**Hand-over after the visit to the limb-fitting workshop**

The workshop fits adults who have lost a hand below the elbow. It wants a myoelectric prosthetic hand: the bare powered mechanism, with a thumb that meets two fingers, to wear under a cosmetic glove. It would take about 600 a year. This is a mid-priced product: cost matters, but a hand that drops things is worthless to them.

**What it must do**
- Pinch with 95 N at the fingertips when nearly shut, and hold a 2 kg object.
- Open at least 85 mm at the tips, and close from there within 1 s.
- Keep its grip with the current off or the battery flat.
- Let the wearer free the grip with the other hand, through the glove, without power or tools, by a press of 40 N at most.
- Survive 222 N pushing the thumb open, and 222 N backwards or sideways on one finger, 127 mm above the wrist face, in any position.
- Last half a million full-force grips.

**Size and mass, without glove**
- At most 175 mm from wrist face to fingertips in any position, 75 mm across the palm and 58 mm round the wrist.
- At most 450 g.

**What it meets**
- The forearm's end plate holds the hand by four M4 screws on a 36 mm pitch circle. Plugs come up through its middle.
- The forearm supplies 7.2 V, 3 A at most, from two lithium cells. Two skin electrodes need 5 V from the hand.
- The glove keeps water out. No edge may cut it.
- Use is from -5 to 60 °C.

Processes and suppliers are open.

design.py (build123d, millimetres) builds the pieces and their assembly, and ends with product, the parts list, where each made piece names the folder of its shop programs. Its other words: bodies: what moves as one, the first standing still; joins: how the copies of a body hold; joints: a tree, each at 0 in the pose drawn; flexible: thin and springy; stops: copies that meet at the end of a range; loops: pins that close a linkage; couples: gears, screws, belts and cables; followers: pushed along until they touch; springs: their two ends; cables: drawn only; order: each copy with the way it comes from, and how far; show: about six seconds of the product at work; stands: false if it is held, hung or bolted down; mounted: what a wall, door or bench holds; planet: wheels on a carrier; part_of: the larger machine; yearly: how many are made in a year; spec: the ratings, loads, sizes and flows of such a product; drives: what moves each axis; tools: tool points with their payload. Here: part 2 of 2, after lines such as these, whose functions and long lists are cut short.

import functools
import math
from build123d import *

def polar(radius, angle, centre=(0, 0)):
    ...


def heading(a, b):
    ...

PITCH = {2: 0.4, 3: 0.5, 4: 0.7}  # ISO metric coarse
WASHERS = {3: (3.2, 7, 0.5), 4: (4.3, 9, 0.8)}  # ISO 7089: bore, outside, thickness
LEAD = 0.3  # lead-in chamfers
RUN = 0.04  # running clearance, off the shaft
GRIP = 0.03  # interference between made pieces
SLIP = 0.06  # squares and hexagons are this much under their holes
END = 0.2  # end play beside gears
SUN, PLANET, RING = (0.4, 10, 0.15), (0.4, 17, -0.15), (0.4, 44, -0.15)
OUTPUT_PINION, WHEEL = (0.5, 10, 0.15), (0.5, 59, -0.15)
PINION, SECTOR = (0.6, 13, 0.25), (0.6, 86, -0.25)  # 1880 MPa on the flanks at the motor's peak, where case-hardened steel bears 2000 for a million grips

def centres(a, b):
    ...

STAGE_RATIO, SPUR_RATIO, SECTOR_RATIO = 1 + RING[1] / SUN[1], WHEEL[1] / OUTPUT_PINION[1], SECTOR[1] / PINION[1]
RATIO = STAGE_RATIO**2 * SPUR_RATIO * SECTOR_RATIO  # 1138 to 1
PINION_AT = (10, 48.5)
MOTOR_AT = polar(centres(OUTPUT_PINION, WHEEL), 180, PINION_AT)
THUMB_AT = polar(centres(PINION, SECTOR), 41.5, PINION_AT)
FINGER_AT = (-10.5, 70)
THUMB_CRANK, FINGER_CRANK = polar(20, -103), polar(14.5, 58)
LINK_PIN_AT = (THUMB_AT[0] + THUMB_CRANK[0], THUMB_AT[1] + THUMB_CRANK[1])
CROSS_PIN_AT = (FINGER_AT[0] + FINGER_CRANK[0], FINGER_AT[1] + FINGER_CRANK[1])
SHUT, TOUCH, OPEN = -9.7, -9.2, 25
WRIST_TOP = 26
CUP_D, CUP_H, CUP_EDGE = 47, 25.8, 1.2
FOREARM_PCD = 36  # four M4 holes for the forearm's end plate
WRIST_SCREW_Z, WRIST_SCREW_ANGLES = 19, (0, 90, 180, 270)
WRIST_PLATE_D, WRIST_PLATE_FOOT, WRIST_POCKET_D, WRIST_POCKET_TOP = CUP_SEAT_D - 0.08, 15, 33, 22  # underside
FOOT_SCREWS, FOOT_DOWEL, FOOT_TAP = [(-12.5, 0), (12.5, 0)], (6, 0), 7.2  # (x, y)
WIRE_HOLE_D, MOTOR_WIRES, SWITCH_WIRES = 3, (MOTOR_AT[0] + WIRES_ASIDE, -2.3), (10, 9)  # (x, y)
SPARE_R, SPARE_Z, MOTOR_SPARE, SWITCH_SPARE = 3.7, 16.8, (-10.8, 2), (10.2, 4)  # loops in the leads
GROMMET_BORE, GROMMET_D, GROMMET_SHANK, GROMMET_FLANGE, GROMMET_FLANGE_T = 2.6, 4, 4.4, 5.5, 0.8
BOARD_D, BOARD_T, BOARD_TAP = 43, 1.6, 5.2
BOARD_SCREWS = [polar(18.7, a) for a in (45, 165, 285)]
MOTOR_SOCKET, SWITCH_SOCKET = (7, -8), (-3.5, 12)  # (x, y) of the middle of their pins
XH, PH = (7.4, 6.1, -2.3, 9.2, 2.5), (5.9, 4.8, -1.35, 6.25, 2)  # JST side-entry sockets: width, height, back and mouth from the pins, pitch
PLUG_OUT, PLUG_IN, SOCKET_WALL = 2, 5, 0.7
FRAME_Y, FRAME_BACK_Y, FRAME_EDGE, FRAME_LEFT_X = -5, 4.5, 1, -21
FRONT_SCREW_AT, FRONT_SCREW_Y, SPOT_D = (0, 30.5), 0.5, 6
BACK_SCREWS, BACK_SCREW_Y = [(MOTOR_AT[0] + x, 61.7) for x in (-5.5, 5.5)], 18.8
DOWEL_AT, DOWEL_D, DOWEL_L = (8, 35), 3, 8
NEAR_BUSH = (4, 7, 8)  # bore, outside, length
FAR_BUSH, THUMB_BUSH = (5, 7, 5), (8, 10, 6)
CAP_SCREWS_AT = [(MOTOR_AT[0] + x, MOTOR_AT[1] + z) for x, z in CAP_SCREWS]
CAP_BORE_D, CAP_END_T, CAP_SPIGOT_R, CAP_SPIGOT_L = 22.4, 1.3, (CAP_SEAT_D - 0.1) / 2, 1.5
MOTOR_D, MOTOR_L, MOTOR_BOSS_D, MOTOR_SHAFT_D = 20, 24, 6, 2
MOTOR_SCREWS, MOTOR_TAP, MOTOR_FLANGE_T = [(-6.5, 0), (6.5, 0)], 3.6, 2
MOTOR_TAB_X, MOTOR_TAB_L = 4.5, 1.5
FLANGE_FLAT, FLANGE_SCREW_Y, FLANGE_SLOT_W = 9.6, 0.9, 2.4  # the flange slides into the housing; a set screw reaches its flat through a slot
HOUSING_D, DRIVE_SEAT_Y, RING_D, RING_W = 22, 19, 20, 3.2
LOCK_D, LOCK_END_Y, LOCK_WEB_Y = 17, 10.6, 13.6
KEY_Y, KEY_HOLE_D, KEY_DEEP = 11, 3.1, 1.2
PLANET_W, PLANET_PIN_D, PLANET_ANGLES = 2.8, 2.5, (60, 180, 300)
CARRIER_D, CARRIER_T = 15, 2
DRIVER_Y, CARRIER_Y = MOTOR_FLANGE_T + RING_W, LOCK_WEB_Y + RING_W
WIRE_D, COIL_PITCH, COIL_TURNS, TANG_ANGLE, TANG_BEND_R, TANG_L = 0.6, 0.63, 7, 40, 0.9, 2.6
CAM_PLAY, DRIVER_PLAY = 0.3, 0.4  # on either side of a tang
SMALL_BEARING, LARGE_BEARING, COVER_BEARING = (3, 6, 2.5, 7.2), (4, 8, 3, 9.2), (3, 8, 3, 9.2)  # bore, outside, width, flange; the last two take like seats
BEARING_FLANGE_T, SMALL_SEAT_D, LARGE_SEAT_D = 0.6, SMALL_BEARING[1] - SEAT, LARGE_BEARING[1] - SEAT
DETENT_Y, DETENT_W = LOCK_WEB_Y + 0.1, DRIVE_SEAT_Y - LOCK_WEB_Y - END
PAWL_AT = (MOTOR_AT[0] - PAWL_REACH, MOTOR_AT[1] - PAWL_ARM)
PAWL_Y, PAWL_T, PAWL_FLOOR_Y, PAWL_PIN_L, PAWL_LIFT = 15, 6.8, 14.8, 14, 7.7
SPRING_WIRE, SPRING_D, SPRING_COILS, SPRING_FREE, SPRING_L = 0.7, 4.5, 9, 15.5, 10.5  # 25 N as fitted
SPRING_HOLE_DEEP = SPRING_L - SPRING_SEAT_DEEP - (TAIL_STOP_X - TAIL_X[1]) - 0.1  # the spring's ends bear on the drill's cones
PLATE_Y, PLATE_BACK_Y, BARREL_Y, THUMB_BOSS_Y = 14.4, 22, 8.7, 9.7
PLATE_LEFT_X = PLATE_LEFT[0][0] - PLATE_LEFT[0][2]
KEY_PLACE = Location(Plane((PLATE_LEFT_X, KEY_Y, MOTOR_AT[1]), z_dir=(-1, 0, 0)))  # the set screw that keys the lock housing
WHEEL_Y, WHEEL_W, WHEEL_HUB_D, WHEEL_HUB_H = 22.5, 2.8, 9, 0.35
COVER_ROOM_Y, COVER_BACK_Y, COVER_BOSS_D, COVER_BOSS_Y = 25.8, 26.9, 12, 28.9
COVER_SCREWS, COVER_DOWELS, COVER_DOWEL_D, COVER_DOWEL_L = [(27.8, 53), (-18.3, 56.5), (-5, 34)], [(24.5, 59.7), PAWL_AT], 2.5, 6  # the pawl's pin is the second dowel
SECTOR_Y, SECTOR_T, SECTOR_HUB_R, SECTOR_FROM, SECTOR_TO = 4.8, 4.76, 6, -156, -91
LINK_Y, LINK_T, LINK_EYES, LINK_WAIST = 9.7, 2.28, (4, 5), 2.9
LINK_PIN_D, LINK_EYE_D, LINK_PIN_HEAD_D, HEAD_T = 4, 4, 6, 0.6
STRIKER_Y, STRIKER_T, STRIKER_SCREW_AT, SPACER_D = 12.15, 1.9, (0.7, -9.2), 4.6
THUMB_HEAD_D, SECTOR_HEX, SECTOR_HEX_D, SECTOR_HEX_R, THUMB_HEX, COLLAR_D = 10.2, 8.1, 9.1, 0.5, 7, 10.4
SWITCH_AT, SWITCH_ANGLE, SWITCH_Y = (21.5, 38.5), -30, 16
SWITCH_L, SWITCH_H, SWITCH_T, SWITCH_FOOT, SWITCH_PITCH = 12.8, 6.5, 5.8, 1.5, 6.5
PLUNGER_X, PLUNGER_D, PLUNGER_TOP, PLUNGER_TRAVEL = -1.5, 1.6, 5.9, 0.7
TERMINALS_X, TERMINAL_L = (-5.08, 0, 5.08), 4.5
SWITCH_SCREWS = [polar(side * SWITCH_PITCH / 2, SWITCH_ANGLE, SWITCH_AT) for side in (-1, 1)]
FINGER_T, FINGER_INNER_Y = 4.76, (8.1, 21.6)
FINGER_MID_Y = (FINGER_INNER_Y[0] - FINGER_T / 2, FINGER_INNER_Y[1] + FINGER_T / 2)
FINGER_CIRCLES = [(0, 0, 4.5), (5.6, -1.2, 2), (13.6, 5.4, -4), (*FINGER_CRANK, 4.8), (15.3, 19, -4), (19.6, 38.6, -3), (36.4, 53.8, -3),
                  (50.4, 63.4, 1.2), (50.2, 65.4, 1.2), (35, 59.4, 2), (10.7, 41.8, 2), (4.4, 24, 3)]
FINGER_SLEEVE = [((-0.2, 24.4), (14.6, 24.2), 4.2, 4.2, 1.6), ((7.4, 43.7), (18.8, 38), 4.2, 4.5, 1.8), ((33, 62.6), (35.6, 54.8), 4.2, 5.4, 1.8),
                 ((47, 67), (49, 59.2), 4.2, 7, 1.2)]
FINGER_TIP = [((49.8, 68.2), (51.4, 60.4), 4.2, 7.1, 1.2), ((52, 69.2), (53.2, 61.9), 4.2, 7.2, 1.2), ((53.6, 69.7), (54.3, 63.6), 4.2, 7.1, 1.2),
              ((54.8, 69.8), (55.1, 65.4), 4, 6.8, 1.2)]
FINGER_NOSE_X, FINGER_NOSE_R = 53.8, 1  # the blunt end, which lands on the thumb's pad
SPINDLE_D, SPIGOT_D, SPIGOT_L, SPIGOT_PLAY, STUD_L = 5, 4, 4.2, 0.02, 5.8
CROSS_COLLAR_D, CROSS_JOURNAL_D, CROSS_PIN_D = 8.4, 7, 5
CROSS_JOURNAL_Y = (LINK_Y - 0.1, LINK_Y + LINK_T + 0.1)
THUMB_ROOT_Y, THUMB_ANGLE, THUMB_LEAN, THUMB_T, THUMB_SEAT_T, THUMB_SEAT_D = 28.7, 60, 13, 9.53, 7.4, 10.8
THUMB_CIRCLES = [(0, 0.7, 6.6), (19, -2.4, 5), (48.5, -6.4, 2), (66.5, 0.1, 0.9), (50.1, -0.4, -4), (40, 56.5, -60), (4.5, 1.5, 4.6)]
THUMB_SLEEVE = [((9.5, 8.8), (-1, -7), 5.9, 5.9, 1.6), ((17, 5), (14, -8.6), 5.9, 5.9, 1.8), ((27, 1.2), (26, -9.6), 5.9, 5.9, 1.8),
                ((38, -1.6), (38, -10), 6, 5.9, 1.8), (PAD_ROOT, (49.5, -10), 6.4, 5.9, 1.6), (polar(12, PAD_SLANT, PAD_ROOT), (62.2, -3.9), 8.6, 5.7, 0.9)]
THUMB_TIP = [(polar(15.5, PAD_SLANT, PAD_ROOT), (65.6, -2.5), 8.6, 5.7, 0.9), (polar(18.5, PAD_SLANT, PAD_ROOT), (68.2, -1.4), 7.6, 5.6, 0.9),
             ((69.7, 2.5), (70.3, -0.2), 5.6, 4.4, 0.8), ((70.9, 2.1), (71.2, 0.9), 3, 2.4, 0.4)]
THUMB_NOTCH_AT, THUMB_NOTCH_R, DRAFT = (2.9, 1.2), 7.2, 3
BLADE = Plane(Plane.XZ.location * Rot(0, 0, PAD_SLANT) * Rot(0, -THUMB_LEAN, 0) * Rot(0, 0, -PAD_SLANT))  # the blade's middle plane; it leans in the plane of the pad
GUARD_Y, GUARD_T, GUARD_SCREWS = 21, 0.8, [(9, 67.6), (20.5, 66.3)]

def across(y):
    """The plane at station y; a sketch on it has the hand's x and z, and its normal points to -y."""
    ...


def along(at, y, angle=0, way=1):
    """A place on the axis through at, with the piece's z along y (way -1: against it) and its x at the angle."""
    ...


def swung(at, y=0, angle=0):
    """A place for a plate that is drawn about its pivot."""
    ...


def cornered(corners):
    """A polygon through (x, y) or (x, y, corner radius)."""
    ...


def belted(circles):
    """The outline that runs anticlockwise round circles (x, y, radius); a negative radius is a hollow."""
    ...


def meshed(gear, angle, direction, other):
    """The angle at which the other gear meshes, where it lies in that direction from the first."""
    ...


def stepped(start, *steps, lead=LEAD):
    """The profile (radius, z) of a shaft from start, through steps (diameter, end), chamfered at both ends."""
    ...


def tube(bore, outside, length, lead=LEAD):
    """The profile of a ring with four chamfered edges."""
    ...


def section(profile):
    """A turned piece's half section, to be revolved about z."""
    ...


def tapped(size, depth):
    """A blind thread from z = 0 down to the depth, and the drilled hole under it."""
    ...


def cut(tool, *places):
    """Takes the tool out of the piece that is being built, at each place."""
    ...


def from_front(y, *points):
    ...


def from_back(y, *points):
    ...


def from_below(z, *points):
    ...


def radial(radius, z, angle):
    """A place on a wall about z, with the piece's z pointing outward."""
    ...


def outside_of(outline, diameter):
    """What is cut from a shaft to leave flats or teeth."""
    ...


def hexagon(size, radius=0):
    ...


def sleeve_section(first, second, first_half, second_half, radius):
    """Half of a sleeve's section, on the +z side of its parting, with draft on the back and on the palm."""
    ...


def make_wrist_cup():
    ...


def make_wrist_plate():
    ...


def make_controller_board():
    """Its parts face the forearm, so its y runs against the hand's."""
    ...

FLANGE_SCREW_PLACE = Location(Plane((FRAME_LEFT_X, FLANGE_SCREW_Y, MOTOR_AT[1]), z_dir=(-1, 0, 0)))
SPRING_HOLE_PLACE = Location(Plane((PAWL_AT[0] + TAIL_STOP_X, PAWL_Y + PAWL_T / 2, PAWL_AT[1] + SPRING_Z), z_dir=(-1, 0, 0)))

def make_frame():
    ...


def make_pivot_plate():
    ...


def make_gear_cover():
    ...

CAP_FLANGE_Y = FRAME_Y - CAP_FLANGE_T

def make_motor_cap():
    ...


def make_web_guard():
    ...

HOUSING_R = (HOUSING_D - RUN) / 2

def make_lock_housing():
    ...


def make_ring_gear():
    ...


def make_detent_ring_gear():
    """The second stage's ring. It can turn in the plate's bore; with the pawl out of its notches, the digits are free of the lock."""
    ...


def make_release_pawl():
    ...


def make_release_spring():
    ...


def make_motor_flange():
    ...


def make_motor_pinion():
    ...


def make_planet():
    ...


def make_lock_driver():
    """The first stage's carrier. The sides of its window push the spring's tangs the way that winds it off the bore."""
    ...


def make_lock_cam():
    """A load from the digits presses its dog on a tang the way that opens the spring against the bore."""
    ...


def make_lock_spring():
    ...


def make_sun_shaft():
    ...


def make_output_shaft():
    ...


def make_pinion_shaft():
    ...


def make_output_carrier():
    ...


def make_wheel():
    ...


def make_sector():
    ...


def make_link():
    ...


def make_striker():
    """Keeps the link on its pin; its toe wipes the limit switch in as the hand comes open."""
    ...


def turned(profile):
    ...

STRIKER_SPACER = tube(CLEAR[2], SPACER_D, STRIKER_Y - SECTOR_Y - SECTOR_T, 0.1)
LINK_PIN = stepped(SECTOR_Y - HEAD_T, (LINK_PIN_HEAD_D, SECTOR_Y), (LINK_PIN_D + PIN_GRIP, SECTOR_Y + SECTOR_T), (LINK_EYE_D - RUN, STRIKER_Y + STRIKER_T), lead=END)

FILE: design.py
CROSS_SPACER = tube(CROSS_PIN_D, CROSS_COLLAR_D, CROSS_JOURNAL_Y[0] - FINGER_INNER_Y[0], 0.1)


def make_striker_spacer():
    return turned(STRIKER_SPACER)


def make_link_pin():
    return turned(LINK_PIN)


def make_cross_spacer():
    return turned(CROSS_SPACER)


COLLAR_Y, THUMB_SEAT_Y = PLATE_BACK_Y + 0.1, (THUMB_ROOT_Y - THUMB_SEAT_T / 2, THUMB_ROOT_Y + THUMB_SEAT_T / 2)
THUMB_SHAFT_END, THUMB_TAP = THUMB_SEAT_Y[1] - 0.3, 8
THUMB_SHAFT = stepped(SECTOR_Y - HEAD_T, (THUMB_HEAD_D, SECTOR_Y), (SECTOR_HEX_D, SECTOR_Y + SECTOR_T), (THUMB_BUSH[0] - RUN, THUMB_SHAFT_END), lead=END)
THUMB_FLATS = [(SECTOR_HEX, SECTOR_Y, SECTOR_Y + SECTOR_T), (THUMB_HEX, COLLAR_Y, THUMB_SHAFT_END)]
THUMB_COLLAR = stepped(0, (COLLAR_D, THUMB_SEAT_Y[0] - COLLAR_Y), lead=END)


def make_thumb_shaft():
    with BuildPart() as shaft:
        revolve(section(THUMB_SHAFT), Axis.Z)
        for size, start, end in THUMB_FLATS:
            extrude(Plane.XY.offset(start) * outside_of(hexagon(size - SLIP), size), end - start, dir=(0, 0, 1), mode=Mode.SUBTRACT)
        cut(tapped(4, THUMB_TAP), Pos(0, 0, THUMB_SHAFT_END))
    return shaft.part


def make_thumb_collar():
    with BuildPart() as collar:
        revolve(section(THUMB_COLLAR), Axis.Z)
        extrude(hexagon(THUMB_HEX), COLLAR_D, dir=(0, 0, 1), mode=Mode.SUBTRACT)
    return collar.part


SPINDLE_ENDS = (FINGER_INNER_Y[0] - FINGER_T - STUD_L, FINGER_INNER_Y[1] + FINGER_T + STUD_L)
FINGER_SPINDLE = stepped(SPINDLE_ENDS[0], (3, FINGER_INNER_Y[0] - SPIGOT_L), (SPIGOT_D - SPIGOT_PLAY, FINGER_INNER_Y[0]), (SPINDLE_D - RUN, FINGER_INNER_Y[1]),
                         (SPIGOT_D - SPIGOT_PLAY, FINGER_INNER_Y[1] + SPIGOT_L), (3, SPINDLE_ENDS[1]), lead=0.4)
CROSS_SPIGOTS_Y = (FINGER_INNER_Y[0] - SPIGOT_L, FINGER_INNER_Y[1] + SPIGOT_L)
CROSS_PIN = stepped(SPINDLE_ENDS[0], (3, CROSS_SPIGOTS_Y[0]), (CROSS_PIN_D - SPIGOT_PLAY, CROSS_JOURNAL_Y[0]), (CROSS_JOURNAL_D - RUN, CROSS_JOURNAL_Y[1]),
                    (CROSS_COLLAR_D, FINGER_INNER_Y[1]), (CROSS_PIN_D - SPIGOT_PLAY, CROSS_SPIGOTS_Y[1]), (3, SPINDLE_ENDS[1]), lead=0.4)


def make_finger_spindle():
    return turned(FINGER_SPINDLE)


def make_cross_pin():
    return turned(CROSS_PIN)


# ---------------------------------------------------------------- digits


def make_finger_core():
    with BuildPart() as core:
        with BuildSketch():
            add(belted(FINGER_CIRCLES))
            Circle(SPIGOT_D / 2, mode=Mode.SUBTRACT)
            with Locations(FINGER_CRANK):
                Circle(CROSS_PIN_D / 2, mode=Mode.SUBTRACT)
        extrude(amount=FINGER_T / 2, both=True)
    return core.part


def half_sleeve(shank, tip):
    """One side of a sleeve, still solid: straight from knuckle to knuckle, then a round tip."""
    with BuildPart() as half:
        loft([sleeve_section(*row) for row in shank], ruled=True)
        loft([sleeve_section(*row) for row in shank[-1:] + tip])
    return half.part


@functools.cache
def half_finger():
    with BuildPart() as half:
        add(half_sleeve(FINGER_SLEEVE, FINGER_TIP))
        split(bisect_by=Plane((FINGER_NOSE_X, 0, 0), z_dir=Plane.XZ.from_local_coords(polar(1, DRAFT))), keep=Keep.BOTTOM)
        fillet(half.faces().sort_by(Axis.X)[-1].edges().filter_by(lambda e: e.center().Z > 0.1), FINGER_NOSE_R)
    return half.part


@functools.cache
def half_thumb():
    with BuildPart() as half:
        add(half_sleeve(THUMB_SLEEVE, THUMB_TIP))
        with Locations(THUMB_NOTCH_AT):
            Cone(THUMB_NOTCH_R, THUMB_NOTCH_R + 10 * math.tan(math.radians(DRAFT)), 10, align=(Align.CENTER, Align.CENTER, Align.MIN), mode=Mode.SUBTRACT)
    return half.part


def sleeve(half, core_outline, core_t):
    with BuildPart() as piece:
        add(half)
        mirror(about=Plane.XY)
        extrude(core_outline, core_t / 2, both=True, mode=Mode.SUBTRACT)
    return piece.part


def make_finger_sleeve():
    return sleeve(half_finger(), belted(FINGER_CIRCLES), FINGER_T)


def make_thumb_sleeve():
    return sleeve(half_thumb(), belted(THUMB_CIRCLES), THUMB_T)


def make_thumb_core():
    with BuildPart() as core:
        extrude(BLADE * belted(THUMB_CIRCLES), THUMB_T / 2, both=True)
        for side in (-1, 1):
            with BuildSketch(across(side * THUMB_SEAT_T / 2)):
                Circle(THUMB_SEAT_D / 2)
            extrude(amount=-side * THUMB_T, mode=Mode.SUBTRACT)
        extrude(across(0) * hexagon(THUMB_HEX), THUMB_T, both=True, mode=Mode.SUBTRACT)
    return core.part


# ---------------------------------------------------------------- bought parts

UP, DOWN = (Align.CENTER, Align.CENTER, Align.MIN), (Align.CENTER, Align.CENTER, Align.MAX)
SOCKET_HEADS = {2: (3.8, 1.5), 3: (5.5, 2.5), 4: (7, 3)}  # ISO 4762: head, key
PAN_HEADS = {2: (4, 1.6), 4: (7, 2.6)}  # head, height: M2 to ISO 7045, M4 to JIS B1111
WAFER_HEAD = (4.5, 0.6)  # M2
SET_SCREW_KEYS = {2: (0.9, 1.5), 3: (1.5, 2)}  # ISO 4026: key, depth


def shank(size, length):
    return [(0, -length), (0.38 * size, -length), (size / 2, 0.12 * size - length)]


def make_cap_screw(size, length):
    head, key = SOCKET_HEADS[size]
    with BuildPart() as screw:
        revolve(section([*shank(size, length), (size / 2, 0), (head / 2, 0), (head / 2, 0.9 * size), (0.45 * head, size), (0, size)]), Axis.Z)
        extrude(Plane.XY.offset(size) * hexagon(key), 0.55 * size, dir=(0, 0, -1), mode=Mode.SUBTRACT)
    return screw.part


def cross_recess(span, top, depth):
    for angle in (0, 90):
        wing = cornered([(-span / 2, top), (-span / 7, top - depth), (span / 7, top - depth), (span / 2, top)])
        extrude(Plane.XZ.rotated((0, 0, angle)) * wing, span / 9, both=True, mode=Mode.SUBTRACT)


def make_pan_screw(size, length):
    head, height = PAN_HEADS[size]
    with BuildPart() as screw:
        revolve(section([*shank(size, length), (size / 2, 0), (head / 2, 0), (head / 2, height, 0.55 * height), (0, height)]), Axis.Z)
        cross_recess(0.56 * head, height, 0.65 * height)
    return screw.part


def make_wafer_screw(length):
    head, height = WAFER_HEAD
    with BuildPart() as screw:
        revolve(section([*shank(2, length), (1, 0), (head / 2, 0), (head / 2, height, height / 2), (0, height)]), Axis.Z)
        cross_recess(2, height, 1)
    return screw.part


def make_sunk_screw(length):
    with BuildPart() as screw:
        revolve(section([*shank(2, length), (1, -1.24), (2.24, 0), (0, 0)]), Axis.Z)
        extrude(hexagon(1.3), 0.8, dir=(0, 0, -1), mode=Mode.SUBTRACT)
    return screw.part


def make_set_screw(size, length):
    key, depth = SET_SCREW_KEYS[size]
    with BuildPart() as screw:
        revolve(section([*shank(size, length), (size / 2, 0), (0, 0)]), Axis.Z)
        extrude(hexagon(key), depth, dir=(0, 0, -1), mode=Mode.SUBTRACT)
    return screw.part


def make_nut():
    with BuildPart() as nut:
        extrude(hexagon(5.5), 2.4, dir=(0, 0, 1))
        revolve(section([(1.5, 0), (2.7, 0), (3.3, 0.4), (3.3, 2), (2.7, 2.4), (1.5, 2.4)]), Axis.Z, mode=Mode.INTERSECT)
    return nut.part


def make_washer(bore, outside, thickness):
    return turned([(bore / 2, 0), (outside / 2, 0), (outside / 2, thickness), (bore / 2, thickness)])


def make_grommet():
    bore, shank, flange, length = GROMMET_BORE / 2, GROMMET_SHANK / 2, GROMMET_FLANGE / 2, WRIST_TOP - WRIST_POCKET_TOP
    return turned([(bore, -GROMMET_FLANGE_T, 0.3), (flange, -GROMMET_FLANGE_T), (flange, 0), (shank, 0), (shank, length, 0.2), (bore, length, 0.2)])


def make_dowel(diameter, length):
    return turned(stepped(0, (diameter, length), lead=0.2))


def make_bush(size):
    return turned(tube(*size, 0.2))


def race_d(size):
    return size[0] + (size[1] - size[0]) / 3


def make_inner_ring(size):
    return turned(tube(size[0], race_d(size), size[2], 0.1))


def make_outer_ring(size):
    """Flanged miniature bearing with its shields; the flange is at the top."""
    _, outside, width, flange = size
    race, neck = race_d(size) / 2 + 0.02, width - BEARING_FLANGE_T
    return turned([(race, 0.15), (outside / 2 - 0.5, 0.15), (outside / 2 - 0.5, 0), (outside / 2 - 0.1, 0), (outside / 2, 0.1), (outside / 2, neck), (flange / 2, neck), (flange / 2, width),
                   (outside / 2 - 0.5, width), (outside / 2 - 0.5, width - 0.15), (race, width - 0.15)])


def make_motor():
    with BuildPart() as motor:
        Cylinder(MOTOR_D / 2, MOTOR_L - 3, align=DOWN)
        Cylinder(MOTOR_D / 2 - 1.5, MOTOR_L, align=DOWN)  # brush cap
        Cylinder(MOTOR_BOSS_D / 2 - 0.01, 1, align=UP)
        Cylinder(MOTOR_SHAFT_D / 2 + 0.02, 2 * (MOTOR_L - 2), mode=Mode.SUBTRACT)
        with Locations(*MOTOR_SCREWS):
            Cylinder(2 / 2, MOTOR_TAP, align=DOWN, mode=Mode.SUBTRACT)
        with Locations((-MOTOR_TAB_X, 0, -MOTOR_L), (MOTOR_TAB_X, 0, -MOTOR_L)):
            Box(1.6, 0.4, MOTOR_TAB_L, align=DOWN)
    return motor.part


def make_motor_shaft():
    """Its end is straight-knurled for the pinion."""
    return turned(stepped(2.1 - MOTOR_L, (MOTOR_SHAFT_D, MOTOR_FLANGE_T), (MOTOR_SHAFT_D + GRIP, DRIVER_Y - END), lead=0.2))


def make_switch_case():
    top = SWITCH_H - SWITCH_FOOT
    with BuildPart() as case:
        with Locations((0, top - SWITCH_H / 2)):
            Box(SWITCH_L, SWITCH_H, SWITCH_T, align=UP)
        chamfer(case.edges().filter_by(Axis.Z), 0.4)
        with GridLocations(SWITCH_PITCH, 0, 2, 1):
            Hole(1.03)
        with Locations(Location((PLUNGER_X, top - 1, SWITCH_T / 2), (90, 0, 0))):
            Cylinder(PLUNGER_D / 2 + 0.05, 2.4, mode=Mode.SUBTRACT)
    return case.part


def make_switch_plunger():
    foot = SWITCH_H - SWITCH_FOOT - 1.2
    with BuildPart() as plunger:
        with Locations(Location((PLUNGER_X, (PLUNGER_TOP + foot) / 2, SWITCH_T / 2), (90, 0, 0))):
            Cylinder(PLUNGER_D / 2, PLUNGER_TOP - foot)
        fillet(plunger.edges().group_by(Axis.Y)[-1], PLUNGER_D / 3)
    return plunger.part


def make_switch_terminals():
    with BuildPart() as tabs:
        with Locations(*[(x, -SWITCH_FOOT - TERMINAL_L / 2, SWITCH_T / 2) for x in TERMINALS_X]):
            Box(0.5, TERMINAL_L, 1.2)
    return tabs.part


def make_socket(size):
    width, height, back, mouth, _ = size
    with BuildPart() as socket:
        with Locations(((back + mouth) / 2, 0)):
            Box(mouth - back, width, height, align=UP)
        with Locations((mouth, 0, height / 2)):
            Box(2 * PLUG_IN, width - 2 * SOCKET_WALL, height - 2 * SOCKET_WALL, mode=Mode.SUBTRACT)
        with Locations((mouth, 0, height)):
            Box(2 * PLUG_IN, 2, 2 * SOCKET_WALL + 0.2, mode=Mode.SUBTRACT)  # keyway
    return socket.part


def make_plug(size):
    width, height, _, mouth, _ = size
    with BuildPart() as plug:
        with Locations((mouth + (PLUG_OUT - PLUG_IN) / 2, 0, height / 2)):
            Box(PLUG_IN + PLUG_OUT, width - 2 * SOCKET_WALL + GRIP, height - 2 * SOCKET_WALL)
        with Locations((mouth - 1, 0, height - SOCKET_WALL)):
            Box(4, 1.8, 2 * SOCKET_WALL - 0.2)  # key
    return plug.part


# ---------------------------------------------------------------- assembly

PINION_ANGLE = meshed(SECTOR, 0, heading(THUMB_AT, PINION_AT), PINION)
OUTPUT_ANGLE = meshed(WHEEL, PINION_ANGLE, 180, OUTPUT_PINION)


def stage(carrier, sun):
    """For a planetary stage with carrier and sun at these angles: each planet's centre and angle, and the ring's angle."""
    planets = [(polar(centres(SUN, PLANET), carrier + a, MOTOR_AT), meshed(SUN, sun, carrier + a, PLANET)) for a in PLANET_ANGLES]
    first = carrier + PLANET_ANGLES[0]
    return planets, first + (planets[0][1] - first) * PLANET[1] / RING[1]


# The lock stands so that the detent ring has a notch at the pawl; as the motor leaves them, the driver has pushed one tang up to the cam
LOCK_ANGLE = (stage(OUTPUT_ANGLE, 0)[1] * RING[1] % 360) / SUN[1]
SPRING_ANGLE, DRIVER_ANGLE = (LOCK_ANGLE - math.degrees(play / CARRIER_D * 2) for play in (CAM_PLAY, CAM_PLAY + DRIVER_PLAY))
FIRST_PLANETS, FIRST_RING_ANGLE = stage(DRIVER_ANGLE, 0)
SECOND_PLANETS, _ = stage(OUTPUT_ANGLE, LOCK_ANGLE)
SPRING_PLACE = SPRING_HOLE_PLACE * Pos(0, 0, -SPRING_HOLE_DEEP - 0.05)
SWITCH_PLACE = along(SWITCH_AT, SWITCH_Y, SWITCH_ANGLE, way=-1)
THUMB_PLACE = swung(THUMB_AT, THUMB_ROOT_Y, THUMB_ANGLE)
FINGER_PLACES = [along(FINGER_AT, y, way=-1) for y in FINGER_MID_Y]
FINGER_FACES = [(FINGER_INNER_Y[0] - FINGER_T, -1), (FINGER_INNER_Y[1] + FINGER_T, 1)]  # station and outward way
LOCK_BEARING_PLACE = along(MOTOR_AT, LOCK_WEB_Y - SMALL_BEARING[2])
PLATE_BEARING_PLACE = along(MOTOR_AT, PLATE_BACK_Y - LARGE_BEARING[2])
COVER_BEARING_PLACE = along(MOTOR_AT, COVER_ROOM_Y + COVER_BEARING[2], way=-1)
STRIKER_SCREW = (THUMB_AT[0] + STRIKER_SCREW_AT[0], THUMB_AT[1] + STRIKER_SCREW_AT[1])
MOTOR_SOCKET_PLACE, SWITCH_SOCKET_PLACE = Location((*MOTOR_SOCKET, WRIST_PLATE_FOOT), (0, 0, 180)), Pos(*SWITCH_SOCKET, WRIST_PLATE_FOOT)

if __name__ == "__main__":
    planet, core, finger_sleeve, far_bush, thumb_bush = make_planet(), make_finger_core(), make_finger_sleeve(), make_bush(FAR_BUSH), make_bush(THUMB_BUSH)
    washer, shim, nut, dowel = make_washer(*WASHERS[3]), make_washer(5, 10, 0.5), make_nut(), make_dowel(DOWEL_D, DOWEL_L)
    assembly = Compound(children=[
        make_wrist_cup(),  # Wrist cup-1
        make_wrist_plate(),  # Wrist plate-1
        *[radial(CUP_D / 2, WRIST_SCREW_Z, a) * make_pan_screw(4, 6) for a in WRIST_SCREW_ANGLES],  # Wrist screw with thread lock
        Location((0, 0, WRIST_PLATE_FOOT), (180, 0, 0)) * make_controller_board(),  # Controller board-1
        *[place * make_pan_screw(2, 6) for place in from_below(WRIST_PLATE_FOOT - BOARD_T, *BOARD_SCREWS)],  # Board screw
        MOTOR_SOCKET_PLACE * make_socket(XH),  # Motor socket-1
        MOTOR_SOCKET_PLACE * make_plug(XH),  # Motor plug-1
        SWITCH_SOCKET_PLACE * make_socket(PH),  # Switch socket-1
        SWITCH_SOCKET_PLACE * make_plug(PH),  # Switch plug-1
        *[place * make_cap_screw(4, 10) for place in from_below(WRIST_POCKET_TOP, *FOOT_SCREWS)],  # Foot screw with thread lock
        *[Pos(*at, WRIST_POCKET_TOP) * make_grommet() for at in (MOTOR_WIRES, SWITCH_WIRES)],  # Grommet
        Pos(*FOOT_DOWEL, WRIST_POCKET_TOP) * dowel,  # Dowel-1
        make_frame(),  # Frame-1
        along(PINION_AT, FRAME_Y) * make_bush(NEAR_BUSH),  # Bronze bush-1
        along(DOWEL_AT, FRAME_BACK_Y - DOWEL_L / 2) * dowel,  # Dowel-2
        make_pivot_plate(),  # Pivot plate-1
        along(FRONT_SCREW_AT, FRONT_SCREW_Y, way=-1) * make_cap_screw(3, 10),  # Front screw with thread lock-1
        *[place * make_cap_screw(3, 20) for place in from_back(BACK_SCREW_Y, *BACK_SCREWS)],  # Back screw with thread lock
        swung(MOTOR_AT) * make_motor_cap(),  # Motor cap-1
        *[place * make_pan_screw(2, 6) for place in from_front(CAP_FLANGE_Y, *CAP_SCREWS_AT)],  # Cap screw
        along(MOTOR_AT, 0) * make_motor(),  # Motor-1
        along(MOTOR_AT, 0) * make_motor_shaft(),  # Motor shaft-1
        along(MOTOR_AT, 0) * make_motor_flange(),  # Motor flange-1
        *[along((MOTOR_AT[0] + x, MOTOR_AT[1]), MOTOR_FLANGE_T - 0.06) * make_sunk_screw(4) for x, _ in MOTOR_SCREWS],  # Motor screw with thread lock
        along(MOTOR_AT, MOTOR_FLANGE_T) * make_motor_pinion(),  # Motor pinion-1
        along(MOTOR_AT, 0) * make_lock_housing(),  # Lock housing-1
        Pos(MOTOR_AT[0] - HOUSING_R + KEY_DEEP - 5 - PLATE_LEFT_X, 0, 0) * KEY_PLACE * make_set_screw(3, 5),  # Housing set screw with thread lock-1
        Pos(MOTOR_AT[0] - FLANGE_FLAT - 4 - FRAME_LEFT_X, 0, 0) * FLANGE_SCREW_PLACE * make_set_screw(2, 4),  # Flange set screw with thread lock-1
        along(MOTOR_AT, MOTOR_FLANGE_T, FIRST_RING_ANGLE) * make_ring_gear(),  # Ring gear-1
        along(MOTOR_AT, DETENT_Y) * make_detent_ring_gear(),  # Detent ring gear-1
        swung(PAWL_AT, PAWL_Y) * make_release_pawl(),  # Release pawl-1
        along(PAWL_AT, PAWL_FLOOR_Y - 4) * make_dowel(COVER_DOWEL_D, PAWL_PIN_L),  # Pawl pin-1
        SPRING_PLACE * make_release_spring(),  # Release spring-1
        *[along(at, MOTOR_FLANGE_T + END, angle) * planet for at, angle in FIRST_PLANETS],  # Planet
        *[along(at, LOCK_WEB_Y + END, angle) * planet for at, angle in SECOND_PLANETS],  # Planet
        *[along(at, MOTOR_FLANGE_T + END) * make_dowel(PLANET_PIN_D, 8) for at, _ in FIRST_PLANETS],  # Driver pin
        *[along(at, LOCK_WEB_Y + END) * make_dowel(PLANET_PIN_D, 5) for at, _ in SECOND_PLANETS],  # Carrier pin
        along(MOTOR_AT, DRIVER_Y, DRIVER_ANGLE) * make_lock_driver(),  # Lock driver-1
        along(MOTOR_AT, DRIVER_Y + LEAD + WIRE_D / 2, SPRING_ANGLE) * make_lock_spring(),  # Lock spring-1
        along(MOTOR_AT, DRIVER_Y, LOCK_ANGLE) * make_lock_cam(),  # Lock cam-1
        along(MOTOR_AT, 0, LOCK_ANGLE) * make_sun_shaft(),  # Sun shaft-1
        LOCK_BEARING_PLACE * make_inner_ring(SMALL_BEARING),  # Small bearing inner ring-1
        LOCK_BEARING_PLACE * make_outer_ring(SMALL_BEARING),  # Small bearing outer ring-1
        COVER_BEARING_PLACE * make_inner_ring(COVER_BEARING),  # Cover bearing inner ring-1
        COVER_BEARING_PLACE * make_outer_ring(COVER_BEARING),  # Cover bearing outer ring-1
        PLATE_BEARING_PLACE * make_inner_ring(LARGE_BEARING),  # Large bearing inner ring-1
        PLATE_BEARING_PLACE * make_outer_ring(LARGE_BEARING),  # Large bearing outer ring-1
        along(MOTOR_AT, CARRIER_Y, OUTPUT_ANGLE) * make_output_carrier(),  # Output carrier-1
        along(MOTOR_AT, 0, OUTPUT_ANGLE) * make_output_shaft(),  # Output shaft-1
        along(PINION_AT, WHEEL_Y, PINION_ANGLE) * make_wheel(),  # Wheel-1
        along(PINION_AT, 0, PINION_ANGLE) * make_pinion_shaft(),  # Pinion shaft-1
        along(PINION_AT, PLATE_Y) * far_bush,  # Plain bush-1
        make_gear_cover(),  # Gear cover-1
        along(COVER_DOWELS[0], PLATE_BACK_Y - 3.5) * make_dowel(COVER_DOWEL_D, COVER_DOWEL_L),  # Cover dowel-1
        *[place * make_pan_screw(2, 8) for place in from_back(COVER_BACK_Y, *COVER_SCREWS)],  # Cover screw
        SWITCH_PLACE * make_switch_case(),  # Limit switch-1
        SWITCH_PLACE * make_switch_plunger(),  # Limit switch plunger-1
        SWITCH_PLACE * make_switch_terminals(),  # Limit switch terminals-1
        *[place * make_pan_screw(2, 10) for place in from_front(SWITCH_Y - SWITCH_T, *SWITCH_SCREWS)],  # Switch screw
        make_web_guard(),  # Web guard-1
        *[place * make_pan_screw(2, 4) for place in from_back(GUARD_Y + GUARD_T, *GUARD_SCREWS)],  # Guard screw
        *[along(THUMB_AT, y) * thumb_bush for y in (THUMB_BOSS_Y, PLATE_BACK_Y - THUMB_BUSH[2])],  # Thumb bush
        swung(THUMB_AT, SECTOR_Y) * make_sector(),  # Sector-1
        along(THUMB_AT, 0) * make_thumb_shaft(),  # Thumb shaft-1
        along(THUMB_AT, COLLAR_Y) * make_thumb_collar(),  # Thumb collar-1
        THUMB_PLACE * make_thumb_core(),  # Thumb core-1
        THUMB_PLACE * BLADE.location * make_thumb_sleeve(),  # Thumb sleeve-1
        along(THUMB_AT, THUMB_SEAT_Y[1]) * make_washer(*WASHERS[4]),  # Thumb washer-1
        along(THUMB_AT, THUMB_SEAT_Y[1] + WASHERS[4][2]) * make_cap_screw(4, 8),  # Thumb screw with thread lock-1
        along(LINK_PIN_AT, 0) * make_link_pin(),  # Link pin-1
        swung(LINK_PIN_AT, LINK_Y, heading(LINK_PIN_AT, CROSS_PIN_AT)) * make_link(),  # Link-1
        swung(THUMB_AT, STRIKER_Y) * make_striker(),  # Striker-1
        along(STRIKER_SCREW, SECTOR_Y + SECTOR_T) * make_striker_spacer(),  # Striker spacer-1
        along(STRIKER_SCREW, SECTOR_Y, way=-1) * make_wafer_screw(9),  # Striker screw with thread lock-1
        *[along(FINGER_AT, y) * far_bush for y in (BARREL_Y, GUARD_Y - FAR_BUSH[2])],  # Plain bush
        along(FINGER_AT, 0) * make_finger_spindle(),  # Finger spindle-1
        *[along(FINGER_AT, y) * shim for y in (FINGER_INNER_Y[0] + 0.05, GUARD_Y + 0.05)],  # Shim
        along(CROSS_PIN_AT, 0) * make_cross_pin(),  # Cross pin-1
        along(CROSS_PIN_AT, FINGER_INNER_Y[0]) * make_cross_spacer(),  # Cross spacer-1
        *[place * core for place in FINGER_PLACES],  # Finger core
        *[place * finger_sleeve for place in FINGER_PLACES],  # Finger sleeve
        *[along(at, y, way=way) * washer for at in (FINGER_AT, CROSS_PIN_AT) for y, way in FINGER_FACES],  # Washer
        *[along(at, y + way * WASHERS[3][2], way=way) * nut for at in (FINGER_AT, CROSS_PIN_AT) for y, way in FINGER_FACES],  # Spindle nut with thread lock
    ])

GREY, BLACK, SMOKE = "#7d7c76 paint", "blackened steel", "#625c63 translucent plastic"
ALUMINIUM, STRONG_ALUMINIUM, ALLOY, CASE_STEEL = "aluminium 6061-T6", "aluminium 7075-T6", "alloy steel 42CrMo4", "case-hardening steel 16MnCr5"
MADE = {
    "Wrist cup": (ALUMINIUM, GREY), "Wrist plate": (ALUMINIUM, GREY), "Frame": (ALUMINIUM, GREY), "Pivot plate": (ALUMINIUM, GREY),
    "Motor cap": (ALUMINIUM, GREY), "Gear cover": (ALUMINIUM, GREY), "Web guard": ("PET", "#cfc6b4 plastic"), "Controller board": ("FR4", "green plastic"),
    "Motor flange": (ALLOY, "steel"), "Motor pinion": (ALLOY, "steel"), "Lock housing": (CASE_STEEL, "steel"), "Ring gear": (ALLOY, "steel"),
    "Planet": ("phosphor bronze", "bronze"), "Lock driver": (ALLOY, "steel"), "Lock spring": ("spring steel", "steel"), "Lock cam": (ALLOY, "steel"),
    "Sun shaft": (CASE_STEEL, "steel"), "Output carrier": (ALLOY, "steel"), "Output shaft": (CASE_STEEL, "steel"), "Wheel": (CASE_STEEL, "steel"),
    "Pinion shaft": (CASE_STEEL, BLACK), "Sector": (CASE_STEEL, BLACK), "Link": (f"{ALLOY}, tempered to yield at 1100 MPa", BLACK), "Striker": (ALLOY, BLACK),
    "Striker spacer": ("brass C360", "brass"), "Link pin": (CASE_STEEL, "steel"), "Thumb shaft": (ALLOY, BLACK), "Thumb collar": (ALLOY, BLACK),
    "Thumb core": (STRONG_ALUMINIUM, GREY), "Thumb sleeve": ("TPU", SMOKE), "Finger spindle": ("stainless steel 420", "stainless steel"),
    "Cross pin": ("stainless steel 420", "stainless steel"), "Cross spacer": ("stainless steel 303", "stainless steel"),
    "Finger core": (STRONG_ALUMINIUM, GREY), "Finger sleeve": ("TPU", SMOKE),
    "Detent ring gear": (ALLOY, "steel"), "Release pawl": (ALLOY, BLACK), "Release spring": ("spring steel", "steel"),
}
STAINLESS = {"finish": "stainless steel"}
MOTOR = {"bought": "coreless DC motor 20 x 24, 7.2 V, 11500 rpm, 1.7 ohm, 5.5 mNm rated, 25 mNm stall, with knurled shaft end and suppression capacitor", "material": "steel", "finish": "nickel"}
SWITCH = {"bought": "subminiature microswitch 12.8 x 6.5 x 5.8, gold contacts, 0.1 A 30 V, PCB", "material": "pbt", "finish": "black plastic"}
MF63 = {"bought": "flanged ball bearing MF63ZZ 3 x 6 x 2.5", "material": "bearing steel", "finish": "steel"}
MF83 = {"bought": "flanged ball bearing MF83ZZ 3 x 8 x 3", "material": "bearing steel", "finish": "steel"}
MF84 = {"bought": "flanged ball bearing MF84ZZ 4 x 8 x 3", "material": "bearing steel", "finish": "steel"}
LINED = {"material": "mild steel strip with sintered bronze and PTFE lining", "finish": "tin-plated steel"}
NYLON = {"material": "PA66 with tinned brass contacts", "finish": "white plastic"}
HARD = {"material": "hardened steel, 60 HRC", "finish": "ground steel"}
BOUGHT = {
    "Motor": {**MOTOR, "grams": 38, "threads": [{"male": False, "d": 2, "pitch": PITCH[2], "from": [x, 0, 0], "to": [x, 0, -MOTOR_TAP]} for x, _ in MOTOR_SCREWS]},
    "Motor shaft": {**MOTOR, "grams": 0.7},
    "Limit switch": {**SWITCH, "grams": 0.45}, "Limit switch plunger": {**SWITCH, "grams": 0.01},
    "Limit switch terminals": {**SWITCH, "material": "brass", "finish": "silver-plated", "grams": 0.07},
    "Small bearing inner ring": {**MF63, "grams": 0.1}, "Small bearing outer ring": {**MF63, "grams": 0.25},
    "Cover bearing inner ring": {**MF83, "grams": 0.22}, "Cover bearing outer ring": {**MF83, "grams": 0.53},
    "Large bearing inner ring": {**MF84, "grams": 0.2}, "Large bearing outer ring": {**MF84, "grams": 0.45},
    "Bronze bush": {"bought": "sintered bronze bush 4 x 7 x 8", "material": "sintered bronze SINT-A50, oil-soaked", "finish": "bronze, brass-coloured", "grams": 1.4},
    "Plain bush": {"bought": "wrapped composite bush 5 x 7 x 5", **LINED, "grams": 0.7}, "Thumb bush": {"bought": "wrapped composite bush 8 x 10 x 6", **LINED, "grams": 1.3},
    "Dowel": {"bought": "hardened dowel pin 3 m6 x 8, steel, ISO 8734", **HARD, "grams": 0.44},
    "Cover dowel": {"bought": "hardened dowel pin 2.5 m6 x 6, steel, ISO 8734", **HARD, "grams": 0.23},
    "Pawl pin": {"bought": "hardened dowel pin 2.5 m6 x 14, steel, ISO 8734", **HARD, "grams": 0.54},
    "Driver pin": {"bought": "hardened dowel pin 2.5 m6 x 8, steel, ISO 8734", **HARD, "grams": 0.3},
    "Carrier pin": {"bought": "hardened dowel pin 2.5 m6 x 5, steel", **HARD, "grams": 0.19},
    "Shim": {"bought": "shim ring 5 x 10 x 0.5, steel, DIN 988", "material": "steel", "finish": "steel", "grams": 0.23},
    "Wrist screw with thread lock": {"bought": "pan head screw M4 x 6, cross recess, JIS B1111", "material": "stainless steel", **STAINLESS, "grams": 1.1,
                                     "threads": [{"male": True, "d": 4, "pitch": PITCH[4], "from": [0, 0, 0], "to": [0, 0, -6]}]},
    "Foot screw with thread lock": {"bought": "ISO4762 M4x10"},
    "Board screw": {"bought": "ISO7045 M2x6", **STAINLESS}, "Cap screw": {"bought": "ISO7045 M2x6", **STAINLESS}, "Cover screw": {"bought": "ISO7045 M2x8", **STAINLESS},
    "Switch screw": {"bought": "ISO7045 M2x10", **STAINLESS}, "Guard screw": {"bought": "ISO7045 M2x4", **STAINLESS},
    "Front screw with thread lock": {"bought": "ISO4762 M3x10", "finish": BLACK}, "Back screw with thread lock": {"bought": "ISO4762 M3x20", "finish": BLACK},

    "Striker screw with thread lock": {"bought": "wafer head screw M2 x 9, head 4.5 x 0.6, cross recess", "material": "stainless steel", **STAINLESS, "grams": 0.25,
                                       "threads": [{"male": True, "d": 2, "pitch": PITCH[2], "from": [0, 0, 0], "to": [0, 0, -9]}]},
    "Motor screw with thread lock": {"bought": "ISO10642 M2x4"},
    "Housing set screw with thread lock": {"bought": "ISO4026 M3x5"}, "Flange set screw with thread lock": {"bought": "ISO4026 M2x4"},
    "Thumb screw with thread lock": {"bought": "ISO4762 M4x8", **STAINLESS}, "Spindle nut with thread lock": {"bought": "ISO4032 M3", **STAINLESS},
    "Washer": {"bought": "ISO7089 M3", **STAINLESS}, "Thumb washer": {"bought": "ISO7089 M4", **STAINLESS},
    "Grommet": {"bought": "push-in rubber cable bush, bore 2.6, shank 4.4 x 4", "material": "rubber EPDM", "finish": "black rubber", "grams": 0.05},
    "Motor socket": {"bought": "JST XH side-entry socket S2B-XH-A, 2 poles, 3 A", **NYLON, "grams": 0.4},
    "Motor plug": {"bought": "JST XH plug XHP-2 with crimp contacts, 3 A", **NYLON, "grams": 0.2},
    "Switch socket": {"bought": "JST PH side-entry socket S2B-PH-K, 2 poles, 2 A", **NYLON, "grams": 0.2},
    "Switch plug": {"bought": "JST PH plug PHR-2 with crimp contacts, 2 A", **NYLON, "grams": 0.1},
}


def copies(name, *numbers):
    return [f"{name}-{n}" for n in numbers]


def at(point, y):
    return [point[0], y, point[1]]


def hinge(name, on, point, y, **more):
    return {"name": name, "type": "hinge", "on": on, "moves": name, "at": at(point, y), "axis": [0, 1, 0], **more}


def put(names, way=None, travel=35):
    return {"put": [names] if isinstance(names, str) else names, **({"from": way, "travel": travel} if way else {})}


def moulded_on(name):
    return {"put": [name], "in_place": "poured"}


def group(name, *steps):
    return {"group": name, "steps": list(steps)}


def spare(centre, side, *angles):
    """A loop of lead under the foot screw's head, by which the board comes down far enough to be unplugged."""
    return [["frame", [*polar(SPARE_R + 0.55 * side, a, centre), SPARE_Z], [*polar(1, a + 90), 0]] for a in angles]


def motor_lead(side):
    """From a brush tab across the motor's back, along the cap's bore, down through frame and wrist plate to the plug."""
    x, z = MOTOR_AT
    lane, plug_z = MOTOR_WIRES[0] + 0.6 * side, WRIST_PLATE_FOOT + XH[1] / 2
    low = z - math.sqrt(((MOTOR_D + CAP_BORE_D) / 4) ** 2 - (lane - x) ** 2)
    plug = [MOTOR_SOCKET[0] - XH[3] - PLUG_OUT, MOTOR_SOCKET[1] - side * XH[4] / 2, plug_z]
    return [["frame", [x + side * MOTOR_TAB_X, -MOTOR_L - 1.2, z - 0.2], [0, 0, -1]], ["frame", [lane, -MOTOR_L - 1.2, low + 3], [0, 0, -1]],
            ["frame", [lane, -MOTOR_L + 1.8, low], [0, 1, 0]], ["frame", [lane, MOTOR_WIRES[1] - 3, low], [0, 1, 0]], ["frame", [lane, MOTOR_WIRES[1], low - 3], [0, 0, -1]],
            ["frame", [lane, MOTOR_WIRES[1], WRIST_POCKET_TOP - GROMMET_FLANGE_T], [0, 0, -1]], *spare(MOTOR_SPARE, side, 0, 90, 180),
            *spare((MOTOR_SPARE[0] + 1, plug[1] + SPARE_R + 1), side, 210), ["frame", plug, [1, 0, 0]]]


def switch_lead(terminal, side):
    """From a terminal down through the wrist plate to the plug."""
    tip = (SWITCH_PLACE * Pos(TERMINALS_X[terminal], -SWITCH_FOOT - TERMINAL_L, SWITCH_T / 2)).position
    lane, (dx, dz) = [SWITCH_WIRES[0], SWITCH_WIRES[1] + 0.6 * side], polar(1, SWITCH_ANGLE - 90)
    plug = [SWITCH_SOCKET[0] + PH[3] + PLUG_OUT, SWITCH_SOCKET[1] + side * PH[4] / 2, WRIST_PLATE_FOOT + PH[1] / 2]
    return [["frame", list(tip), [dx, -0.2, dz]], ["frame", [*lane, WRIST_TOP], [0, 0, -1]], ["frame", [*lane, WRIST_POCKET_TOP - GROMMET_FLANGE_T], [0, 0, -1]],
            *spare(SWITCH_SPARE, side, 180, 270, 0, 60), ["frame", plug, [-1, 0, 0]]]


FRONT, BACK, BELOW = [0, -1, 0], [0, 1, 0], [0, 0, -1]
PLANETS = [*FIRST_PLANETS, *SECOND_PLANETS]
PLUNGER_TIP = (SWITCH_PLACE * Pos(PLUNGER_X, PLUNGER_TOP, SWITCH_T / 2)).position
THUMB_PAD = (THUMB_PLACE * BLADE.location * Pos(*THUMB_SLEEVE[-1][0])).position
PROOF_AT = at((23.5, 127), FINGER_MID_Y[0])  # on the near finger, 5 inches from the wrist's face
MOTOR_RPM, MOTOR_RATED, MOTOR_LIMITED, LOCK_DRAG = 10500, 0.0055, 0.0175, 0.0011  # rpm against the lock's drag; N m at the motor; limited: at the bridge's 3 A
EFFICIENCY = 0.69  # of the four stages

product = {
    "name": "Myoelectric prosthetic hand",
    "yearly": 600,
    "pieces": {**{name: {"folder": name.lower().replace(" ", "_"), "material": material, "finish": finish, **({"flexible": True} if name == "Lock spring" else {})}
                  for name, (material, finish) in MADE.items()}, **BOUGHT},
    "bodies": {
        "frame": ["Frame-1"],
        "thumb": ["Sector-1", "Thumb shaft-1", "Thumb collar-1", "Thumb core-1", "Thumb sleeve-1", "Thumb washer-1", "Thumb screw with thread lock-1", "Link pin-1",
                  "Striker-1", "Striker spacer-1", "Striker screw with thread lock-1"],
        "link": ["Link-1"],
        "fingers": ["Finger spindle-1", "Cross pin-1", "Cross spacer-1", *copies("Finger core", 1, 2), *copies("Finger sleeve", 1, 2), *copies("Washer", 1, 2, 3, 4),
                    *copies("Shim", 1, 2), *copies("Spindle nut with thread lock", 1, 2, 3, 4)],
        "pinion shaft": ["Pinion shaft-1", "Wheel-1"],
        "output": ["Output shaft-1", "Output carrier-1", *copies("Carrier pin", 1, 2, 3), "Large bearing inner ring-1", "Cover bearing inner ring-1"],
        "lock": ["Sun shaft-1", "Lock cam-1", "Lock spring-1", "Lock driver-1", *copies("Driver pin", 1, 2, 3), "Small bearing inner ring-1"],
        **{f"planet {n}": [f"Planet-{n}"] for n in range(1, 7)},
        "rotor": ["Motor shaft-1", "Motor pinion-1"],
        "plunger": ["Limit switch plunger-1"],
        "release": ["Release pawl-1"],
    },
    "joins": [
        *[["Lock housing-1", copy, "press"] for copy in ("Ring gear-1", "Small bearing outer ring-1")],
        *[["Pivot plate-1", copy, "press"] for copy in (*copies("Plain bush", 1, 2, 3), *copies("Thumb bush", 1, 2), "Cover dowel-1", "Pawl pin-1", "Dowel-2", "Large bearing outer ring-1")],
        *[["Wrist plate-1", copy, "press"] for copy in copies("Grommet", 1, 2)],
        ["Frame-1", "Bronze bush-1", "press"], ["Frame-1", "Dowel-1", "press"], ["Gear cover-1", "Cover bearing outer ring-1", "press"],
        ["Motor shaft-1", "Motor pinion-1", "press"], ["Sector-1", "Link pin-1", "press"],
        ["Thumb shaft-1", "Sector-1", "glue"], ["Thumb shaft-1", "Thumb core-1", "glue"],  # the hexagons carry the torque; retaining compound takes up their play
        *[["Lock driver-1", pin, "press"] for pin in copies("Driver pin", 1, 2, 3)], *[["Output carrier-1", pin, "press"] for pin in copies("Carrier pin", 1, 2, 3)],
        ["Sun shaft-1", "Small bearing inner ring-1", "glue"], ["Output shaft-1", "Cover bearing inner ring-1", "glue"], ["Output shaft-1", "Large bearing inner ring-1", "glue"],
        ["Thumb sleeve-1", "Thumb core-1", "overmould"], *[[f"Finger sleeve-{n}", f"Finger core-{n}", "overmould"] for n in (1, 2)],
        # The plugs are held by their friction ramps, and pull out by hand
        *[step for name in ("Motor", "Switch") for step in ([f"{name} socket-1", "Controller board-1", "solder"], [f"{name} plug-1", f"{name} socket-1", "press"])],
    ],
    "joints": [
        hinge("thumb", "frame", THUMB_AT, PLATE_Y, range=[SHUT, OPEN]),
        hinge("link", "thumb", LINK_PIN_AT, LINK_Y + LINK_T / 2),
        hinge("fingers", "frame", FINGER_AT, PLATE_Y),
        hinge("pinion shaft", "frame", PINION_AT, PLATE_Y),
        hinge("output", "frame", MOTOR_AT, PLATE_BACK_Y),
        hinge("lock", "frame", MOTOR_AT, KEY_Y),
        *[hinge(f"planet {n}", "lock" if n < 4 else "output", centre, (DRIVER_Y if n < 4 else CARRIER_Y) - RING_W / 2) for n, (centre, _) in enumerate(PLANETS, 1)],
        hinge("rotor", "frame", MOTOR_AT, 0),
        {"name": "plunger", "type": "slide", "on": "frame", "moves": "plunger", "at": list(PLUNGER_TIP), "axis": at(polar(1, SWITCH_ANGLE - 90), 0), "range": [0, PLUNGER_TRAVEL]},
        hinge("release", "frame", PAWL_AT, PAWL_Y + PAWL_T / 2, range=[-PAWL_LIFT, 0]),
    ],
    "stops": [{"joint": "thumb", "at": SHUT, "between": ["Cross pin-1", "Pivot plate-1"]},
              {"joint": "release", "at": 0, "between": ["Release pawl-1", "Detent ring gear-1"]}, {"joint": "release", "at": -PAWL_LIFT, "between": ["Release pawl-1", "Pivot plate-1"]}],
    "springs": [{"copy": "Release spring-1", "from": ["frame", list(SPRING_PLACE.position)], "to": ["release", list((SPRING_PLACE * Pos(0, 0, SPRING_L)).position)]}],
    "loops": [{"between": ["link", "fingers"], "at": at(CROSS_PIN_AT, LINK_Y + LINK_T / 2), "axis": [0, 1, 0]}],
    "couples": [
        {"follows": "pinion shaft", "drive": "thumb", "ratio": -SECTOR_RATIO, "between": ["Pinion shaft-1", "Sector-1"]},
        {"follows": "output", "drive": "pinion shaft", "ratio": -SPUR_RATIO, "between": ["Output shaft-1", "Wheel-1"]},
        {"follows": "lock", "drive": "output", "ratio": STAGE_RATIO, "between": ["Sun shaft-1", "Planet-4"], "planet": True},
        {"follows": "rotor", "drive": "lock", "ratio": STAGE_RATIO, "between": ["Motor pinion-1", "Planet-1"], "planet": True},
        *[{"follows": f"planet {n}", "drive": "lock" if n < 4 else "output", "ratio": -RING[1] / PLANET[1], "between": [f"Planet-{n}", "Ring gear-1" if n < 4 else "Detent ring gear-1"], "planet": True}
          for n in range(1, 7)],
    ],
    "followers": [{"joint": "plunger", "between": ["Limit switch plunger-1", "Striker-1"], "toward": -1}],
    "drives": [{"joint": "thumb", "by": ["Motor-1", "Motor shaft-1"], "rated": round((MOTOR_RATED - LOCK_DRAG) * RATIO * EFFICIENCY, 1),
                "peak": round((MOTOR_LIMITED - LOCK_DRAG) * RATIO * EFFICIENCY, 1), "speed": round(MOTOR_RPM * 6 / RATIO),
                "brake": True}],  # not a brake that is switched, but the spring lock, which only the motor can turn
    "tools": [{"on": "Thumb sleeve-1", "at": list(THUMB_PAD), "payload_kg": 2}],
    # Rail VBAT: 7.2 V (6 to 8.4), 3 A at most, from the forearm's two protected lithium cells and main switch at J1, through fuse F1 and reverse guard Q1.
    # Rail +5V: 30 mA from U3, for the controller U2 and the two skin electrodes at J4 and J5. Battery and electrodes plug in through the cup's floor.
    # Motor: H-bridge U1, limited to 3 A by shunt R1, J2, two 0.25 mm2 leads; U2 reads the shunt, and cuts the current once the grip has stalled it.
    # U2 also holds the bridge's draw from VBAT (duty times motor current) to 2.9 A, which leaves room for U3.
    # Limit switch: input of U2, J3, two leads. The lock is mechanical and has no lead; with a flat battery, a press on the release pawl's tail frees the grip.
    "cables": [
        *[{"d": 1, "finish": finish, "through": motor_lead(side)} for side, finish in ((-1, "black rubber"), (1, "red rubber"))],
        *[{"d": 1, "finish": "black rubber", "through": switch_lead(terminal, side)} for terminal, side in ((0, -1), (1, 1))],
    ],
    "order": [
        group("motor", put(["Motor-1", "Motor shaft-1"]), put("Motor flange-1", BACK, 10), put(copies("Motor screw with thread lock", 1, 2), BACK, 10), put("Motor pinion-1", BACK, 10)),
        group("driver", put("Lock driver-1"), put(copies("Driver pin", 1, 2, 3), FRONT, 12)),
        group("carrier", put("Output carrier-1"), put(copies("Carrier pin", 1, 2, 3), FRONT, 12)),
        group("drive", put("Lock housing-1"), put(["Small bearing inner ring-1", "Small bearing outer ring-1"], BACK, 15), put("Sun shaft-1", BACK, 20),
              put("Lock cam-1", FRONT, 15), put("Lock spring-1", FRONT, 15), put("@driver", FRONT, 15), put("Ring gear-1", FRONT, 10), put(copies("Planet", 1, 2, 3), FRONT, 10),
              put("Detent ring gear-1", BACK, 10), put(copies("Planet", 4, 5, 6), BACK, 10), put("@carrier", BACK, 10)),
        group("sector", put("Sector-1"), put("Link pin-1", FRONT, 15), put("Link-1", BACK, 10), put("Striker spacer-1", BACK, 10), put("Striker-1", BACK, 10),
              put("Striker screw with thread lock-1", FRONT, 12), put("Thumb shaft-1", FRONT, 30)),
        group("thumb", put("Thumb core-1"), moulded_on("Thumb sleeve-1")),
        *[group(f"finger {n}", put(f"Finger core-{n}"), moulded_on(f"Finger sleeve-{n}")) for n in (1, 2)],
        group("wall", put("Frame-1"), put("Bronze bush-1", BACK, 12), put("Dowel-1", BELOW, 10)),
        group("cover", put("Gear cover-1"), put(["Cover bearing inner ring-1", "Cover bearing outer ring-1"], FRONT, 10)),
        group("wrist", put("Wrist plate-1"), put(copies("Grommet", 1, 2), BELOW, 12)),
        # The leads go through the grommets first, then into their plugs, and these into the board as it is offered up
        group("board", put("Controller board-1"), put(["Motor socket-1", "Switch socket-1"], [0, 0, 1], 10), put("Motor plug-1", [-1, 0, 0], 8), put("Switch plug-1", [1, 0, 0], 8)),
        put("Pivot plate-1"),
        put(["Plain bush-1", "Plain bush-2", "Thumb bush-1", "Dowel-2"], FRONT, 20),
        put(["Plain bush-3", "Thumb bush-2", "Cover dowel-1"], BACK, 12),
        put(["Large bearing inner ring-1", "Large bearing outer ring-1"], BACK, 8),
        put(["Limit switch-1", "Limit switch plunger-1", "Limit switch terminals-1"], FRONT, 20),
        put(copies("Switch screw", 1, 2), FRONT, 20),
        put("@drive", FRONT, 25),
        put("Housing set screw with thread lock-1", [-1, 0, 0], 10),
        put("Release spring-1", [-1, 0, 0], 15),
        put("Release pawl-1", [-1, 0, 0], 12),
        put("Pawl pin-1", BACK, 16),
        put("Output shaft-1", BACK, 12),
        put("Pinion shaft-1", FRONT, 30),
        put("@sector", FRONT, 30),
        put("@wall", FRONT, 40),
        put("Front screw with thread lock-1", FRONT, 20),
        put(copies("Back screw with thread lock", 1, 2), BACK, 30),
        put("Wheel-1", BACK, 12),
        put("@cover", BACK, 12),
        put(copies("Cover screw", 1, 2, 3), BACK, 12),
        put("Web guard-1", BACK, 12),
        put(copies("Guard screw", 1, 2), BACK, 12),
        put("Thumb collar-1", BACK, 12),
        put("@thumb", BACK, 25),
        put("Thumb washer-1", BACK, 10),
        put("Thumb screw with thread lock-1", BACK, 12),
        put(["Finger spindle-1", "Cross pin-1"], BACK, 40),
        put(["Shim-1", "Cross spacer-1"], FRONT, 15),
        put("Shim-2", BACK, 15),
        put("@finger 1", FRONT, 15),
        put("@finger 2", BACK, 15),
        put(copies("Washer", 1, 3), FRONT, 10),
        put(copies("Washer", 2, 4), BACK, 10),
        put(copies("Spindle nut with thread lock", 1, 3), FRONT, 12),
        put(copies("Spindle nut with thread lock", 2, 4), BACK, 12),
        put("@motor", FRONT, 20),
        put("Flange set screw with thread lock-1", [-1, 0, 0], 10),
        put("Motor cap-1", FRONT, 30),
        put(copies("Cap screw", 1, 2, 3, 4), FRONT, 30),
        put("@wrist", BELOW, 15),
        put(copies("Foot screw with thread lock", 1, 2), BELOW, 20),
        put("@board", BELOW, 15),
        put(copies("Board screw", 1, 2, 3), BELOW, 12),
        put("Wrist cup-1", BELOW, 30),
        *[put(f"Wrist screw with thread lock-{n}", [*polar(1, angle), 0], 10) for n, angle in enumerate(WRIST_SCREW_ANGLES, 1)],
    ],
    "show": [{"move": {"thumb": OPEN}, "seconds": 1.4}, {"move": {"thumb": TOUCH}, "seconds": 1.6}, {"move": {"thumb": OPEN / 2}, "seconds": 1.2},
             {"move": {"thumb": TOUCH}, "seconds": 1.1}, {"move": {"thumb": 0}, "seconds": 0.7}],
    "stands": False,
    "mounted": ["Wrist cup-1"],
    "part_of": "forearm prosthesis",
    # Pinch at the motor's peak: 95 N nearly shut, 88 at 16 open, 68 at 76; a sixth less on a block that the tips take aslant. The 222 N on each digit is a proof load.
    "spec": {"grams": 360, "volts": 7.2, "celsius": [-5, 60], "mates": [["Wrist cup-1", f"PCD {FOREARM_PCD}"]],
             "loads": [*[{"on": copy, "newtons": newtons, "way": [1, 0, 0], "at": list(THUMB_PAD)} for copy, newtons in (("Thumb sleeve-1", 95), ("Thumb core-1", 222))],
                       *[{"on": "Finger core-1", "newtons": 222, "way": way, "at": PROOF_AT} for way in ([-1, 0, 0], FRONT)]]},
}
